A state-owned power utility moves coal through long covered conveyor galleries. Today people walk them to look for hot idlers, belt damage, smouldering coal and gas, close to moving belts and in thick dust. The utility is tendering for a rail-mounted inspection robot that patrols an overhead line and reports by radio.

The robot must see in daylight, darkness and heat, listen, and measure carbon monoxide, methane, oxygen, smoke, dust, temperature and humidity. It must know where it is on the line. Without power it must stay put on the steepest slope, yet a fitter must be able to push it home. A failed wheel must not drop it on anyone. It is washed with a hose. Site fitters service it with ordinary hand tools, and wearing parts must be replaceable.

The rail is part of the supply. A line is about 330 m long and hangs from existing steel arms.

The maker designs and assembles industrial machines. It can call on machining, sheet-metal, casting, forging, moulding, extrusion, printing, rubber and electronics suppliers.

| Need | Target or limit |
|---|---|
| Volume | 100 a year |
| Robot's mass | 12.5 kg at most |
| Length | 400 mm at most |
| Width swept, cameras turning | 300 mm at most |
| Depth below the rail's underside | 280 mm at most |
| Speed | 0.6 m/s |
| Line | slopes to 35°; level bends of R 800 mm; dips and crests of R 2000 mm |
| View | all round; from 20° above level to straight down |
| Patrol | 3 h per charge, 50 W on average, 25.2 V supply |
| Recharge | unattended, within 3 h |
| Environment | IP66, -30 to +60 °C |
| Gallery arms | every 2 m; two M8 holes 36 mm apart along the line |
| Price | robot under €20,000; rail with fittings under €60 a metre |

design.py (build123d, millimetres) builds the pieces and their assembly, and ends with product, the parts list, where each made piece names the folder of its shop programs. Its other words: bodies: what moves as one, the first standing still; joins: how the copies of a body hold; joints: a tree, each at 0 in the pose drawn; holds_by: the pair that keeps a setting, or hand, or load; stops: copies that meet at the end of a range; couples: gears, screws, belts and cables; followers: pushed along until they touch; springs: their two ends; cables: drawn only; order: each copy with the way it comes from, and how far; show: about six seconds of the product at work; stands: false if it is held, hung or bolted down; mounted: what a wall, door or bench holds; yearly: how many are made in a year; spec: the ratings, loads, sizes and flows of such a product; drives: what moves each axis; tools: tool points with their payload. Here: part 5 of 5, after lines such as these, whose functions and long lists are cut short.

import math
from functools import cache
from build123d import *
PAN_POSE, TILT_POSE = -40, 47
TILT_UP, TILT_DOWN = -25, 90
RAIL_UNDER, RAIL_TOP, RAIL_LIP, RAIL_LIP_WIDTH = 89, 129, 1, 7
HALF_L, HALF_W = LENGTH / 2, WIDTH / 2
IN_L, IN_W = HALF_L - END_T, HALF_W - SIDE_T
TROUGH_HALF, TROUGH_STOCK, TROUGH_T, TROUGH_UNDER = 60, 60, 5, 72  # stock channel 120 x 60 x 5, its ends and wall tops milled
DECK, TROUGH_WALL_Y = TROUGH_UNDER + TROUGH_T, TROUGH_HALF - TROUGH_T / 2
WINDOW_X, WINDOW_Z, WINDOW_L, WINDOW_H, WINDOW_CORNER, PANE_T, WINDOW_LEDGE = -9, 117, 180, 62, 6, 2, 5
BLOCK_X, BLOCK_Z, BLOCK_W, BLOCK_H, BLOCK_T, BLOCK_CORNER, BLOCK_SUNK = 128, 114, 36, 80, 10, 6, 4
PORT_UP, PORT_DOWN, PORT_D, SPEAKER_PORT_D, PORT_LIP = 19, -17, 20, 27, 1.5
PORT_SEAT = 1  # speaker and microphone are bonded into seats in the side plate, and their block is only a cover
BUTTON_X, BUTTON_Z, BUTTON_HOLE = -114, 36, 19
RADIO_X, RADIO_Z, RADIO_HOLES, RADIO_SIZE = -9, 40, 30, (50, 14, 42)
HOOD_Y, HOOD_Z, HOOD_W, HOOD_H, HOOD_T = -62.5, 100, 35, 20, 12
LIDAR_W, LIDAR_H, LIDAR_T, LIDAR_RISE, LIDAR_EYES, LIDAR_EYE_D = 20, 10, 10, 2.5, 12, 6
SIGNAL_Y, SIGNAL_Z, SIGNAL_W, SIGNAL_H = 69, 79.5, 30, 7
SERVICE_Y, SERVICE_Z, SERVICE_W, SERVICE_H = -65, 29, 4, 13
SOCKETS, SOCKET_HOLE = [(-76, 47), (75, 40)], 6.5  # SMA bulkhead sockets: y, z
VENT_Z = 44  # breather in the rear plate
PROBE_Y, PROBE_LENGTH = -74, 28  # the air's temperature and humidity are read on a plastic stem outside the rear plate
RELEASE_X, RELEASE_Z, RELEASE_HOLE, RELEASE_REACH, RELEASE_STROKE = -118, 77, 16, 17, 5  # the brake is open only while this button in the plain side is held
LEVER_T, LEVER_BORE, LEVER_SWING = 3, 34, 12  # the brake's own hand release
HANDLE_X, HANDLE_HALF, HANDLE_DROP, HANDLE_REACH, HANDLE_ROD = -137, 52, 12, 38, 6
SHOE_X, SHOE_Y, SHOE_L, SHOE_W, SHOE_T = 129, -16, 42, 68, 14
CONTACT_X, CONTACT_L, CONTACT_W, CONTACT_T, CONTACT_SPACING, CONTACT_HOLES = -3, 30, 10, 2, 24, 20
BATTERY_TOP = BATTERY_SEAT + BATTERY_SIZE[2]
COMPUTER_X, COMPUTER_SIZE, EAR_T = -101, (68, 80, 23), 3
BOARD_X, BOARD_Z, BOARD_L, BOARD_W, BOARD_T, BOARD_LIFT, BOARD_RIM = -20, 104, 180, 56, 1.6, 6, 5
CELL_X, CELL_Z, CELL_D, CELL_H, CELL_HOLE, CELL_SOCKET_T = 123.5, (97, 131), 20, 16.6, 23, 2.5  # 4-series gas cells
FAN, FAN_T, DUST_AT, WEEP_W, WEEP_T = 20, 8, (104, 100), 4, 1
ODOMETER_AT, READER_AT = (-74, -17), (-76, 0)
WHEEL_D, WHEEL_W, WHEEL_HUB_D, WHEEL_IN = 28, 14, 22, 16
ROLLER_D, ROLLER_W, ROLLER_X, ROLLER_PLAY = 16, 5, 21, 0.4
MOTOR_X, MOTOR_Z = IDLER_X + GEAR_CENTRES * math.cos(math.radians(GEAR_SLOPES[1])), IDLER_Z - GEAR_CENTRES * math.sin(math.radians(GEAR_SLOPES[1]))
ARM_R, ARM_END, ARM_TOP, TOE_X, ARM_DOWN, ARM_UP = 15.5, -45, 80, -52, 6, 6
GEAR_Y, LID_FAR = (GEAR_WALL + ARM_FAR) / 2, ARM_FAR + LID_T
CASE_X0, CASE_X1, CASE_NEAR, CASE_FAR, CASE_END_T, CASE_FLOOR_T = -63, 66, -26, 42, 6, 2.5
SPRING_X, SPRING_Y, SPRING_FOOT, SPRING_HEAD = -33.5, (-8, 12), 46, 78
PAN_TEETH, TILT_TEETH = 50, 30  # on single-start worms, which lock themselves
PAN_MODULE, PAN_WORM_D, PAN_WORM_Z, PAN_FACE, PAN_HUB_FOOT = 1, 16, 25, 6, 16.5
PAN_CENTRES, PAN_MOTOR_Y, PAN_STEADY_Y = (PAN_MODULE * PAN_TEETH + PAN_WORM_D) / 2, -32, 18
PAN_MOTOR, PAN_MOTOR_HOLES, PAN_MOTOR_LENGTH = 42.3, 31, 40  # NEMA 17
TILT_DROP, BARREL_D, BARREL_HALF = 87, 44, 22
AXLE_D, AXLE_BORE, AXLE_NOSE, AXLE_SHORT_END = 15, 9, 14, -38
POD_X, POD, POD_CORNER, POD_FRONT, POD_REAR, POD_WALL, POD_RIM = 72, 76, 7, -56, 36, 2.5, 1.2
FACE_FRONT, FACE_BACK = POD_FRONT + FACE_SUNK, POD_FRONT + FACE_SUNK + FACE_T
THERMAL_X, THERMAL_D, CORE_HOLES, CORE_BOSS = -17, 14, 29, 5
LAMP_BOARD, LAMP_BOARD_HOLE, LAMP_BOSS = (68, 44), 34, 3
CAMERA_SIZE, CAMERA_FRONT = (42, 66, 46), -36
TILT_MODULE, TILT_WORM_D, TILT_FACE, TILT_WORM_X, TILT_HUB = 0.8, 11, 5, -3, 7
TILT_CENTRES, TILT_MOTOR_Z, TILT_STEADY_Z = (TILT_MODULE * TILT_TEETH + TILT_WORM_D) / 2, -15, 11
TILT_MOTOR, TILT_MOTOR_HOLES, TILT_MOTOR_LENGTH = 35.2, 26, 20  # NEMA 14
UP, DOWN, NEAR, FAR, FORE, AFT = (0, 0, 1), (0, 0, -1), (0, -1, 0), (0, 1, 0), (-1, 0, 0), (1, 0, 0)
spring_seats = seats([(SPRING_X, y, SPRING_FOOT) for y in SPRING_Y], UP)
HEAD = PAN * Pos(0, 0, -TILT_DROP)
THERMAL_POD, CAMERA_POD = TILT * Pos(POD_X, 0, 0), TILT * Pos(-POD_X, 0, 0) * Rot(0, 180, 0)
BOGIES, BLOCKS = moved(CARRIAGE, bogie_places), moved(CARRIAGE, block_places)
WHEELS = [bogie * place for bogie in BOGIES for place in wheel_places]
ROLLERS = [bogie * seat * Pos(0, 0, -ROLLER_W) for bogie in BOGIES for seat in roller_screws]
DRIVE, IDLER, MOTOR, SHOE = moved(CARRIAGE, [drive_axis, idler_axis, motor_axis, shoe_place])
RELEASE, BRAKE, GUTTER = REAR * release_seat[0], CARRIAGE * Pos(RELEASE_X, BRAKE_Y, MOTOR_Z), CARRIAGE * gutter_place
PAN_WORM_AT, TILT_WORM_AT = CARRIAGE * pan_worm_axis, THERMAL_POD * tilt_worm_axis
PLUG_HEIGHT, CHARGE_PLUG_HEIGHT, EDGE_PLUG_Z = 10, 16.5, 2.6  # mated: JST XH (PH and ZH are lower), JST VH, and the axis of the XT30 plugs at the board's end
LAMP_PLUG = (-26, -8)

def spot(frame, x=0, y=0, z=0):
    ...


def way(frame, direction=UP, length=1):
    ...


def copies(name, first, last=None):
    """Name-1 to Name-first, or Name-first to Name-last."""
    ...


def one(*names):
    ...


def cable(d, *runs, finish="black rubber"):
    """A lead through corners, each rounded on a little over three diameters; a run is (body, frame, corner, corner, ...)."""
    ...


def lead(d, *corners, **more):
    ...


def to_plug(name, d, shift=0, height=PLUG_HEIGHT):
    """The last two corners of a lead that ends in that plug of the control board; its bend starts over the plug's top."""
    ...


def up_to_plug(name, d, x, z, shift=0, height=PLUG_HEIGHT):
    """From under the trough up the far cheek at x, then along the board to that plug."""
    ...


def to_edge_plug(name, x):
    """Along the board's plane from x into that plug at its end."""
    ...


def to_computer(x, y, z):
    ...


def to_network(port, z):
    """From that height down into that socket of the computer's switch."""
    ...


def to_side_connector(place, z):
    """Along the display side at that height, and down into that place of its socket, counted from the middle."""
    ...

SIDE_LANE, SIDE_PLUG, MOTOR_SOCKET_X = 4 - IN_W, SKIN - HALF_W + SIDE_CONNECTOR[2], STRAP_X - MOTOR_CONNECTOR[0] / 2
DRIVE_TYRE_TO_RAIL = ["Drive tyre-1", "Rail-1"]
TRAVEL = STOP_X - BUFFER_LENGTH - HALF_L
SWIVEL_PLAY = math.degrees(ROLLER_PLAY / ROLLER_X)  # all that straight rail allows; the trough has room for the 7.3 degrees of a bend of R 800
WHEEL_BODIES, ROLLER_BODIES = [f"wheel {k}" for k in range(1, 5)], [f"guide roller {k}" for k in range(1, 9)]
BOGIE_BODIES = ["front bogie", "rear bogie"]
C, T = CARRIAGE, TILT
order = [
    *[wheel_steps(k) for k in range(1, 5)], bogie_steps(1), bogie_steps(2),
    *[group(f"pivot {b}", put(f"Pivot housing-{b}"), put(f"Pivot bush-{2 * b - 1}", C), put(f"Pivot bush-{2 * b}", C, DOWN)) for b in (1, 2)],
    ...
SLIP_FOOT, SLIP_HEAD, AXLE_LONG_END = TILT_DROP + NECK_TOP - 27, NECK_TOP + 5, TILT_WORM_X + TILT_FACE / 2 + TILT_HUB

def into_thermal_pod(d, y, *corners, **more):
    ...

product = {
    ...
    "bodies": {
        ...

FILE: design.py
        **{body: [copy for name, each in {"Yoke": 1, "Pivot pin": 1, "Wheel axle": 2, "Axle nut": 2, "Axle clip": 2, "Wheel bearing inner": 4,
                                          "Guide roller core": 4, "Roller screw": 4}.items() for copy in copies(name, b * each + 1, (b + 1) * each)] for b, body in enumerate(BOGIE_BODIES)},
        **{body: [f"Wheel hub-{k}", f"Wheel tyre-{k}", *copies("Wheel bearing outer", 2 * k - 1, 2 * k)] for k, body in enumerate(WHEEL_BODIES, 1)},
        **{body: [f"Guide roller-{k}"] for k, body in enumerate(ROLLER_BODIES, 1)},
        "swing arm": one("Swing arm", "Arm bush", "Gear cover", "Idler pin", "Axle seal") + copies("Gear cover screw", 4) + copies("Drive bearing outer", 2),
        "drive wheel": one("Drive axle", "Drive hub", "Drive tyre", "Hub key", "Hub sleeve", "Axle spacer", "Drive circlip") + copies("Drive bearing inner", 2),
        "idler": one("Idler gear", "Needle bearing"),
        "motor shaft": one("Gearmotor shaft", "Motor gear", "Motor key"),
        "release": one("Release plunger"),
        "brake lever": one("Brake lever"),
        "handle": one("Handle bail"),
        "pan worm": one("Pan worm", "Pan motor shaft", "Worm set screw", "Worm bearing inner", "Worm nut"),
        "pan": [*one("Spindle", "Lock nut", "Pan wheel", "Pan key", "Pan wheel set screw", "Neck", "Slip ring body", "Barrel", "Tilt axle", "Tilt wheel", "Tilt key", "Tilt wheel set screw"),
                *one("Pan spacer", "Tilt circlip", "Thrust washer"), *copies("Neck pillar", 4), *copies("Neck screw", 4),
                *[copy for name in ("Pan bearing inner", "Home magnet", "Neck gasket", "Barrel O ring", "Barrel set screw", "Tilt bearing inner") for copy in copies(name, 2)]],
        "tilt": [*one("Bridge", "Camera face", "Camera window", "Lamp board", "Camera sled", "Camera", "Thermal face", "Thermal window", "Light seal", "Thermal core", "Tilt bracket", "Tilt motor",
                      "Tilt home switch"), "Worm bearing outer-2", "Keeper-2", *copies("Keeper screw", 3, 4), *copies("Stepper screw", 5, 8),
                 *[copy for name, count in {"Pod hub": 2, "Hub seal": 2, "Tilt bearing outer": 2, "Hub screw": 8, "Bridge screw": 4, "Pod shell": 2, "Pod gasket": 2, "Pod back": 2, "Back screw": 8,
                                            "Face O ring": 2, "Face screw": 8, "Lamp window": 4, "Collimator": 4, "Pod vent": 2, "Lamp board screw": 2, "Camera screw": 4, "Core screw": 2}.items() for copy in copies(name, count)]],
        "tilt worm": one("Tilt worm", "Tilt motor shaft") + ["Worm set screw-2", "Worm bearing inner-2", "Worm nut-2"]},
    "joins": [
        *[[*one(a, b), "glue"] for a, b in (
            ("Display window", "Window tape"), ("Window tape", "Display side"), ("Signal window", "Front plate"), ("Signal lamp", "Front plate"), ("Service socket", "Front plate"),
            ("Speaker", "Display side"), ("Microphone", "Display side"), ("Dust sensor", "Gas chamber"), ("Air fan", "Gas chamber"), ("Camera window", "Camera face"),
            ("Thermal window", "Thermal face"), ("Pod vent", "Camera face"), ("Light seal", "Camera window"), ("Tilt home switch", "Tilt bracket"), ("Home magnet", "Pan wheel"),
            ("Battery pad", "Battery strap"), ("Thermal pad", "Floor"), ("Drain pipe", "Drive case"), ("Side connector", "Display side"), ("Motor connector", "Battery strap"))],
        ["Home magnet-2", "Tilt wheel-1", "glue"], ["Pod vent-2", "Thermal face-1", "glue"],
        *[[copy, f"{host}-1", "glue"] for name, count, host in (("Lamp window", 4, "Camera face"), ("Air vent", 2, "Air block"), ("Sensor socket", 2, "Gas chamber"), ("Collimator", 4, "Lamp board"))
          for copy in copies(name, count)],
        # Thread and flange sealant, which comes apart with hand tools, closes each hole and metal joint in a wet wall; the gaskets' butt joints get a dab too
        *[[copy, f"{host}-1", "glue"] for name, count, host in (
            ("Radio screw", 4, "Display side"), ("Bonding screw", 1, "Front plate"), ("Handle screw", 2, "Floor"), ("Board standoff", 6, "Trough"), ("Pivot housing", 2, "Trough"),
            ("Pivot screw", 8, "Trough"), ("Odometer", 1, "Trough"), ("Tag reader", 1, "Trough"), ("Gearhead screw", 4, "Drive case"),
            ("Drive case", 1, "Trough"), ("Front plate", 1, "Trough"), ("Rear plate", 1, "Trough"), ("Top cover", 2, "Trough"), ("Top cover", 2, "Front plate"), ("Top cover", 2, "Rear plate"),
            ("Gas chamber", 1, "Display side"), ("Gear cover", 1, "Swing arm"), ("Barrel set screw", 2, "Barrel")) for copy in copies(name, count)],
        *[[copy, f"{face} face-1", "glue"] for k, face in enumerate(("Camera", "Thermal")) for copy in copies("Face screw", 4 * k + 1, 4 * k + 4)],
        *[[f"Pivot pin-{k}", f"Yoke-{k}", "glue"] for k in (1, 2)],  # thread lock
        *[[copy, f"Pod hub-{k}", "glue"] for k in (1, 2) for copy in (f"Pod shell-{k}", *copies("Hub screw", 4 * k - 3, 4 * k))],
        *[[f"Wheel tyre-{k}", f"Wheel hub-{k}", "overmould"] for k in range(1, 5)], ["Drive tyre-1", "Drive hub-1", "overmould"],
        *[[f"Wheel bearing outer-{k}", f"Wheel hub-{(k + 1) // 2}", "press"] for k in range(1, 9)],
        *[[f"Pivot bush-{k}", f"Pivot housing-{(k + 1) // 2}", "press"] for k in range(1, 5)],
        *[[f"{a}-{k}", f"{b}-{k}", "press"] for k in (1, 2) for a, b in (("Pivot cap", "Pivot housing"), ("Hub seal", "Pod hub"), ("Tilt bearing outer", "Pod hub"), ("Gas sensor", "Sensor socket"))],
        *[[f"{a}-{k}", f"{b}-1", "press"] for k in (1, 2) for a, b in (("Drive bearing inner", "Drive axle"), ("Pan bearing outer", "Pan housing"), ("Chamber bush", "Gas chamber"))],
        *[[*one(a, b), "press"] for a, b in (("Pan seal", "Pan housing"), ("Swing pin", "Drive case"), ("Arm bush", "Swing arm"), ("Axle seal", "Swing arm"),
                                             ("Idler pin", "Swing arm"), ("Needle bearing", "Idler gear"))],
        *[[bush, f"{host}-1", "press"] for name, hosts in (("Port", ["Display side"] * 2), ("Lidar", ["Front plate", "Rear plate"]), ("Floor", ["Floor"] * 2))
          for bush, host in zip(copies(f"{name} bush", 2), hosts)],
        *[[f"Axle clip-{k}", f"Wheel axle-{k}", "snap"] for k in range(1, 5)],
        *[[*one(a, b), "snap"] for a, b in (("Tilt circlip", "Tilt axle"), ("Drive circlip", "Drive axle"), ("Lead grommet", "Lead stay"), ("Drain grommet", "Floor"))]],
    "joints": [
        {"name": "travel", "type": "slide", "on": "rail", "moves": "carriage", "at": spot(C, z=RAIL_UNDER), "axis": way(C, AFT), "range": [-TRAVEL, TRAVEL]},
        {"name": "pan", "type": "hinge", "on": "carriage", "moves": "pan", "at": spot(C), "axis": way(C), "range": [-180, 180]},  # the controller's; the slip ring sets no end
        {"name": "tilt", "type": "hinge", "on": "pan", "moves": "tilt", "at": spot(HEAD), "axis": way(HEAD, AFT), "range": [TILT_UP - TILT_POSE, TILT_DOWN - TILT_POSE]},
        {"name": "pan worm", "type": "hinge", "on": "carriage", "moves": "pan worm", "at": spot(PAN_WORM_AT), "axis": way(PAN_WORM_AT)},
        {"name": "tilt worm", "type": "hinge", "on": "tilt", "moves": "tilt worm", "at": spot(TILT_WORM_AT), "axis": way(TILT_WORM_AT)},
        {"name": "swing arm", "type": "hinge", "on": "carriage", "moves": "swing arm", "at": spot(MOTOR), "axis": way(MOTOR), "range": [-ARM_DOWN, 0]},  # on level rail
        {"name": "drive wheel", "type": "hinge", "on": "swing arm", "moves": "drive wheel", "at": spot(DRIVE), "axis": way(DRIVE)},
        {"name": "idler", "type": "hinge", "on": "swing arm", "moves": "idler", "at": spot(IDLER, z=GEAR_Y), "axis": way(IDLER)},
        {"name": "motor shaft", "type": "hinge", "on": "swing arm", "moves": "motor shaft", "at": spot(MOTOR, z=CASE_FAR), "axis": way(MOTOR)},  # on the arm's own axis; its angle counts from the gear case
        {"name": "release", "type": "slide", "on": "carriage", "moves": "release", "at": spot(RELEASE), "axis": way(RELEASE, DOWN), "range": [0, RELEASE_STROKE],
         "holds_by": one("Release button", "Release plunger")},
        {"name": "brake lever", "type": "hinge", "on": "carriage", "moves": "brake lever", "at": spot(BRAKE), "axis": way(C, AFT), "range": [0, LEVER_SWING]},
        {"name": "handle", "type": "hinge", "on": "carriage", "moves": "handle", "at": spot(C, HANDLE_X, 0, -HANDLE_DROP), "axis": way(C, FAR), "range": [0, 90], "holds_by": one("Handle post", "Handle bail")},
        *[{"name": body, "type": "hinge", "on": "carriage", "moves": body, "at": spot(at, z=TROUGH_UNDER), "axis": way(at), "range": [-SWIVEL_PLAY, SWIVEL_PLAY]} for body, at in zip(BOGIE_BODIES, BOGIES)],
        *[{"name": body, "type": "hinge", "on": BOGIE_BODIES[k // 2], "moves": body, "at": spot(at, z=WHEEL_W / 2), "axis": way(C, FAR)} for k, (body, at) in enumerate(zip(WHEEL_BODIES, WHEELS))],
        *[{"name": body, "type": "hinge", "on": BOGIE_BODIES[k // 4], "moves": body, "at": spot(at, z=ROLLER_W / 2), "axis": way(at)} for k, (body, at) in enumerate(zip(ROLLER_BODIES, ROLLERS))]],
    "stops": [{"joint": "travel", "at": TRAVEL, "between": ["Rear plate-1", "Buffer-1"]}, {"joint": "travel", "at": -TRAVEL, "between": ["Front plate-1", "Buffer-2"]},
              {"joint": "swing arm", "at": -ARM_DOWN, "between": one("Swing arm", "Drive case")}, {"joint": "swing arm", "at": 0, "between": DRIVE_TYRE_TO_RAIL},
              *[{"joint": "release", "at": at, "between": one("Release plunger", "Release button")} for at in (0, RELEASE_STROKE)]],
    "followers": [{"joint": "brake lever", "between": one("Brake lever", "Release plunger"), "toward": -1}],
    "couples": [
        {"follows": "pan worm", "drive": "pan", "ratio": PAN_TEETH, "between": one("Pan worm", "Pan wheel")},
        {"follows": "tilt worm", "drive": "tilt", "ratio": TILT_TEETH, "between": one("Tilt worm", "Tilt wheel")},
        {"follows": "drive wheel", "drive": "travel", "between": DRIVE_TYRE_TO_RAIL, "friction": True},
        {"follows": "idler", "drive": "drive wheel", "ratio": -1, "between": one("Idler gear", "Drive axle")},
        {"follows": "motor shaft", "drive": "idler", "ratio": -1, "between": one("Motor gear", "Idler gear")},
        *[{"follows": body, "drive": "travel", "between": [f"Wheel tyre-{k}", "Rail-1"], "friction": True} for k, body in enumerate(WHEEL_BODIES, 1)]],
    "springs": [{"copy": f"Arm spring-{k}", "from": ["carriage", spot(C * seat)], "to": ["swing arm", spot(C * seat, z=SPRING_HEAD - SPRING_FOOT)]} for k, seat in enumerate(spring_seats, 1)],
    "drives": [
        {"joint": "travel", "by": one("Gearmotor", "Gearmotor shaft"), "rated": 120, "peak": 140, "speed": 600, "brake": True},
        {"joint": "pan", "by": one("Pan motor", "Pan motor shaft"), "rated": 1.5, "peak": 3, "speed": 60},  # 0.2 N m at 500 rpm, worm 35% efficient
        {"joint": "tilt", "by": one("Tilt motor", "Tilt motor shaft"), "rated": 0.5, "peak": 0.6, "speed": 40}],  # 0.06 N m at 200 rpm, worm 28% efficient; weight, seals and leads ask 0.2
    "tools": [{"on": "Camera face-1", "at": spot(CAMERA_POD, y=POD_FRONT), "payload_kg": 0}],  # its sensors are its whole payload
    # Supply: pack 25.2 V, 7 Ah -> fuse 10 A on the control board. The contact bars charge it at 3.5 A through a diode, which keeps them dead off the dock.
    # Drive rail: fuse 10 A -> relay (16 A at 30 V DC) -> servo driver (5 A at the motor's rating, limited to 8 A) -> gearmotor and its encoder; XT30 plugs, 15 A.
    # A transistor first charges the driver through 47 ohm; the controller reads the rail's voltage, and keeps the brake shut and reports if it stays up after a stop.
    # 24 V rail, 2 A: fuse 3 A -> power button -> relay coil; brake switch -> brake (0.3 A); two A4988 -> pan motor (1.2 A) and, through the slip ring, tilt motor (0.5 A).
    # Two 12 V converters, 2 A each: computer and radio; signal lamp and, through the slip ring, camera, lamp board (0.3 A) and thermal core. 5 V converter, 1 A: microcontroller, home switches.
    # The computer's ports feed and read display, speaker, microphone, gas and dust sensors, air probe, fan, lidars, odometer, tag reader, service socket and both cameras.
    # Network: camera and thermal core each have a channel of the slip ring, a lead from its core and a port of the computer's switch; radio and processor take two more ports.
    # Slip ring's ways: 4 for each network channel, 4 for the tilt motor, 4 for 12 V, ground, 5 V and the tilt home switch, 2 spare. In the head each network lead also carries 12 V and ground.
    # Stop: releasing the button, or the controller's watchdog, drops relay and brake switch; that cuts the servo driver and lets the brake close.
    # The display side's leads end in one connector, whose loom and button pair hang in a service loop; the motor's end in another, on the battery's strap.
    # The leads are tied to adhesive mounts, and are plugged through the open sides
    "cables": [
        lead(4, (126, 63, BATTERY_TOP), (126, 63, 66), *to_edge_plug("battery", 126), finish="red rubber"),
        lead(1.8, (121, 64, BATTERY_TOP), (121, 64, 60), *up_to_plug("thermistor", 1.8, 121, 60)),
        *[lead(1.8, (SHOE_X + CONTACT_X, y, CONTACT_T - SHOE_T), (SHOE_X + CONTACT_X, y, 7), (100, lane, 7), (x, lane, 7), (x, 76, 7), (x, 76, 40),
               *up_to_plug("charge", 1.8, x, 60, shift, CHARGE_PLUG_HEIGHT), finish=colour)
          for y, lane, x, shift, colour in ((SHOE_Y - CONTACT_SPACING / 2, -14, 72, -2, "red rubber"), (SHOE_Y + CONTACT_SPACING / 2, -4, 75, 2, "black rubber"))],
        lead(3, (BUTTON_X, 30 - HALF_W, BUTTON_Z), (BUTTON_X, -54, BUTTON_Z), (BUTTON_X, -54, 54), (-108, SIDE_LANE, 88), *to_side_connector(0, 88), finish="red rubber"),
        lead(3, (57, SIDE_PLUG, 55), (57, -38, 55), (57, -38, 14), (20, -31, 14), (20, -30, 66), (-135, -30, 66), *up_to_plug("button", 3, -135, 66), finish="red rubber"),
        lead(5, (48, SIDE_PLUG, 55), (48, -50, 55), (48, -50, 17), (13, -44, 17), (13, -38, 52), *to_computer(-90, -35, 52)),
        lead(4, (43, 79.5, 18), (126, 79.5, 18), (126, 79.5, 48), (104, 77, 66), *to_edge_plug("drive supply", 104), finish="red rubber"),
        lead(2.5, (43, 75.5, 18), (67, 75.5, 18), (67, 75.5, 40), *up_to_plug("drive signal", 2.5, 67, 60)),
        lead(3.6, (43, 64, 18.5), (54, 64, 18.5), (66, 71.5, 26), (MOTOR_SOCKET_X, 71.5, 26)),
        lead(2.5, (43, 58, 20), (62, 58, 20), (65, 71.5, 32), (MOTOR_SOCKET_X, 71.5, 32)),
        lead(3.6, (MOTOR_X - 61, 83, 33.5), (-12, 83, 33.5), (5, 83, 25.7), (MOTOR_SOCKET_X + 1, 83, 25.7)),
        lead(2.5, (-125, 72, MOTOR_Z - 19.5), (-125, 72, 20), (-80, 79.3, 20), (-62, 79.3, 25.7), (MOTOR_SOCKET_X + 1, 79.3, 25.7)),
        lead(2, (-95, 78, MOTOR_Z + 16.5), (-95, 78, 84), *to_plug("brake", 2)),
        lead(3, (-PAN_CENTRES, -62, PAN_WORM_Z + PAN_MOTOR / 2), (-PAN_CENTRES, -62, 59), (-132, -46, 59), *up_to_plug("pan motor", 3, -132, 59)),
        lead(1.8, (17.7, 17.7, 18), (44, 44, 18), (64, 44, 18), (64, 44, 55), *up_to_plug("pan home", 1.8, 64, 55)),
        *[lead(1.8, (*at, SLIP_HEAD), (*at, 34.8), (-18, y, 39.5), (-70, 22, z), (x, 24, 54), *up_to_plug(name, 1.8, x, 54))
          for name, at, y, z, x in (("head", (1.2, 1.7), 11, 39.5, -136), ("tilt motor", (-0.8, 1.4), 3, 37.5, -134))],
        *[lead(d, (*at, SLIP_HEAD), (*at, z), (-18, y, 39), *to_network(port, 37.5), finish="blue rubber")
          for port, (d, at, z, y) in enumerate(((2.4, (-0.3, -0.7), 35.2, -3), (2, (1.9, -0.6), 34.8, -16)))],
        lead(3, *to_computer(-132, 33, 48)[::-1], *up_to_plug("computer", 3, -132, 48)),
        lead(1.8, (-IN_L, SIGNAL_Y + 2, SIGNAL_Z), (-129, SIGNAL_Y + 2, SIGNAL_Z), *up_to_plug("signal lamp", 1.8, -129, SIGNAL_Z)),
        *[lead(2, (-BLOCK_X, PORT_SEAT - HALF_W, BLOCK_Z + port), (-BLOCK_X, -80, BLOCK_Z + port), (x, -80, z), *to_side_connector(place, z))
          for port, x, z, place in ((PORT_UP, -118, 84, -1), (PORT_DOWN, -BLOCK_X, 81, -2))],
        lead(2, (-HALF_L, HOOD_Y - 4, HOOD_Z + LIDAR_RISE), (-133, HOOD_Y - 4, HOOD_Z + LIDAR_RISE), (-133, HOOD_Y - 4, 42), *to_computer(-131, -36, 42)),
        lead(2, (HALF_L, 4 - HOOD_Y, HOOD_Z + LIDAR_RISE), (133, 4 - HOOD_Y, HOOD_Z + LIDAR_RISE), (133, 4 - HOOD_Y, 65), (133, -36, 65), *to_computer(-110, -36, 65)),
        lead(2, (HALF_L - 8, -PROBE_Y, VENT_Z), (130, -PROBE_Y, VENT_Z), (130, -PROBE_Y, 62), (130, -33, 62), *to_computer(-104, -33, 62)),
        *[lead(2, *inside, (x, -71, inside[-1][2]), (x, -73, 85), *to_side_connector(place, 74))
          for inside, x, place in (([(DUST_AT[0] - 8, -71, DUST_AT[1])], 82, 3), ([(CELL_X - CELL_D / 2, -68, CELL_Z[1]), (102, -71, CELL_Z[1])], 76, 2))],
        lead(1.2, (CELL_X - CELL_D / 2, -68, CELL_Z[0]), (DUST_AT[0] + 8, -68, CELL_Z[0])),
        *[lead(1.2, (112, y, (sum(CELL_Z) + FAN_T) / 2), (112, y, 124), (116, y, 125), finish=colour) for y, colour in ((-67.2, "red rubber"), (-68.4, "black rubber"))],
        lead(3, *to_side_connector(1, WINDOW_Z - 15)),
        lead(3, (5, SIDE_LANE, RADIO_Z + RADIO_SIZE[2] / 2), (5, SIDE_LANE, 74), *to_side_connector(-3, 74), finish="blue rubber"),
        lead(1.8, (RADIO_X - RADIO_SIZE[0] / 2, -76, 23), (-98, -76, 23), (-98, -76, 35), (-42, -76, 35), (-42, *SOCKETS[0]), (-IN_L, *SOCKETS[0])),
        lead(1.8, (RADIO_X - RADIO_SIZE[0] / 2, -82, 54), (-98, -82, 54), (-98, -82, 30), (-64, -82, 30), (-64, -44, 30), (-137.5, -44, 30), (-137.5, 46, 30), (-133, 62, SOCKETS[1][1]),
             (-133, *SOCKETS[1]), (-IN_L, *SOCKETS[1])),

        lead(2, (2 - IN_L, SERVICE_Y, 25), (-130, SERVICE_Y, 25), (-130, -COMPUTER_SIZE[1] / 2, 22)),
        lead(1.5, (-134, -80, 76), (-128, -82, 76), (-131, -82, 20), (-121, -48, 20), (-121, -48, 15), finish="green rubber"),
        *[lead(2, (*at, DECK - 30), (*at, 37), (x, at[1], 37), *to_computer(x, -36, 37)) for at, x in ((ODOMETER_AT, -117), (READER_AT, -124))],
        cable(2.4, ("pan", HEAD, (-2, 0, SLIP_FOOT), (-2, 0, 0), (-BARREL_HALF, 0, 0)), ("tilt", CAMERA_POD, (-POD_X - AXLE_SHORT_END, 0, 0), (-26, 0, 0), (-26, 26.5, 0), (-26, 26.5, 27), (-6, 26.5, 27)), finish="blue rubber"),
        *[cable(1.2, ("tilt", CAMERA_POD, (-CAMERA_SIZE[0] / 2, y, LAMP_PLUG[1]), (LAMP_PLUG[0] + s, y, LAMP_PLUG[1]), (LAMP_PLUG[0] + s, FACE_BACK + LAMP_BOSS + BOARD_T, LAMP_PLUG[1])), finish=colour)
          for s, y, colour in ((-1, -30, "red rubber"), (1, -32, "black rubber"))],
        into_thermal_pod(2, -2, (16, -2, 0), (16, -32, 0), (THERMAL_X + 10.5, -32, 0), finish="blue rubber"),
        into_thermal_pod(2, 0.3, (26, 0.3, 0), (26, TILT_CENTRES, -25), (TILT_WORM_X + TILT_MOTOR / 2, TILT_CENTRES, -25)),
        into_thermal_pod(1.2, 2.2, (12, 2.2, 0), (12, 2.2, 18), (-8.5, 2.2, 18), (-8.5, 2.2, 10), (-8.5, 7.8, 8))],
    "order": order,
    "show": [{"move": {"travel": -380, "pan": -50, "tilt": -40}, "seconds": 1.6}, {"move": {"travel": 380}, "seconds": 2}, {"move": {"pan": 150, "tilt": -65}, "seconds": 1.6},
             {"move": {"tilt": 40}, "seconds": 1}, {"move": {"travel": 0, "pan": 0, "tilt": 0}, "seconds": 1.6}],
    "stands": False,
    "mounted": copies("Hanger", 3),
    "spec": {"grams": 10000 + 3030, "volts": 25.2, "watts": 50, "ip": 66, "run_hours": 3, "hot": {"Battery-1": 30}},
}
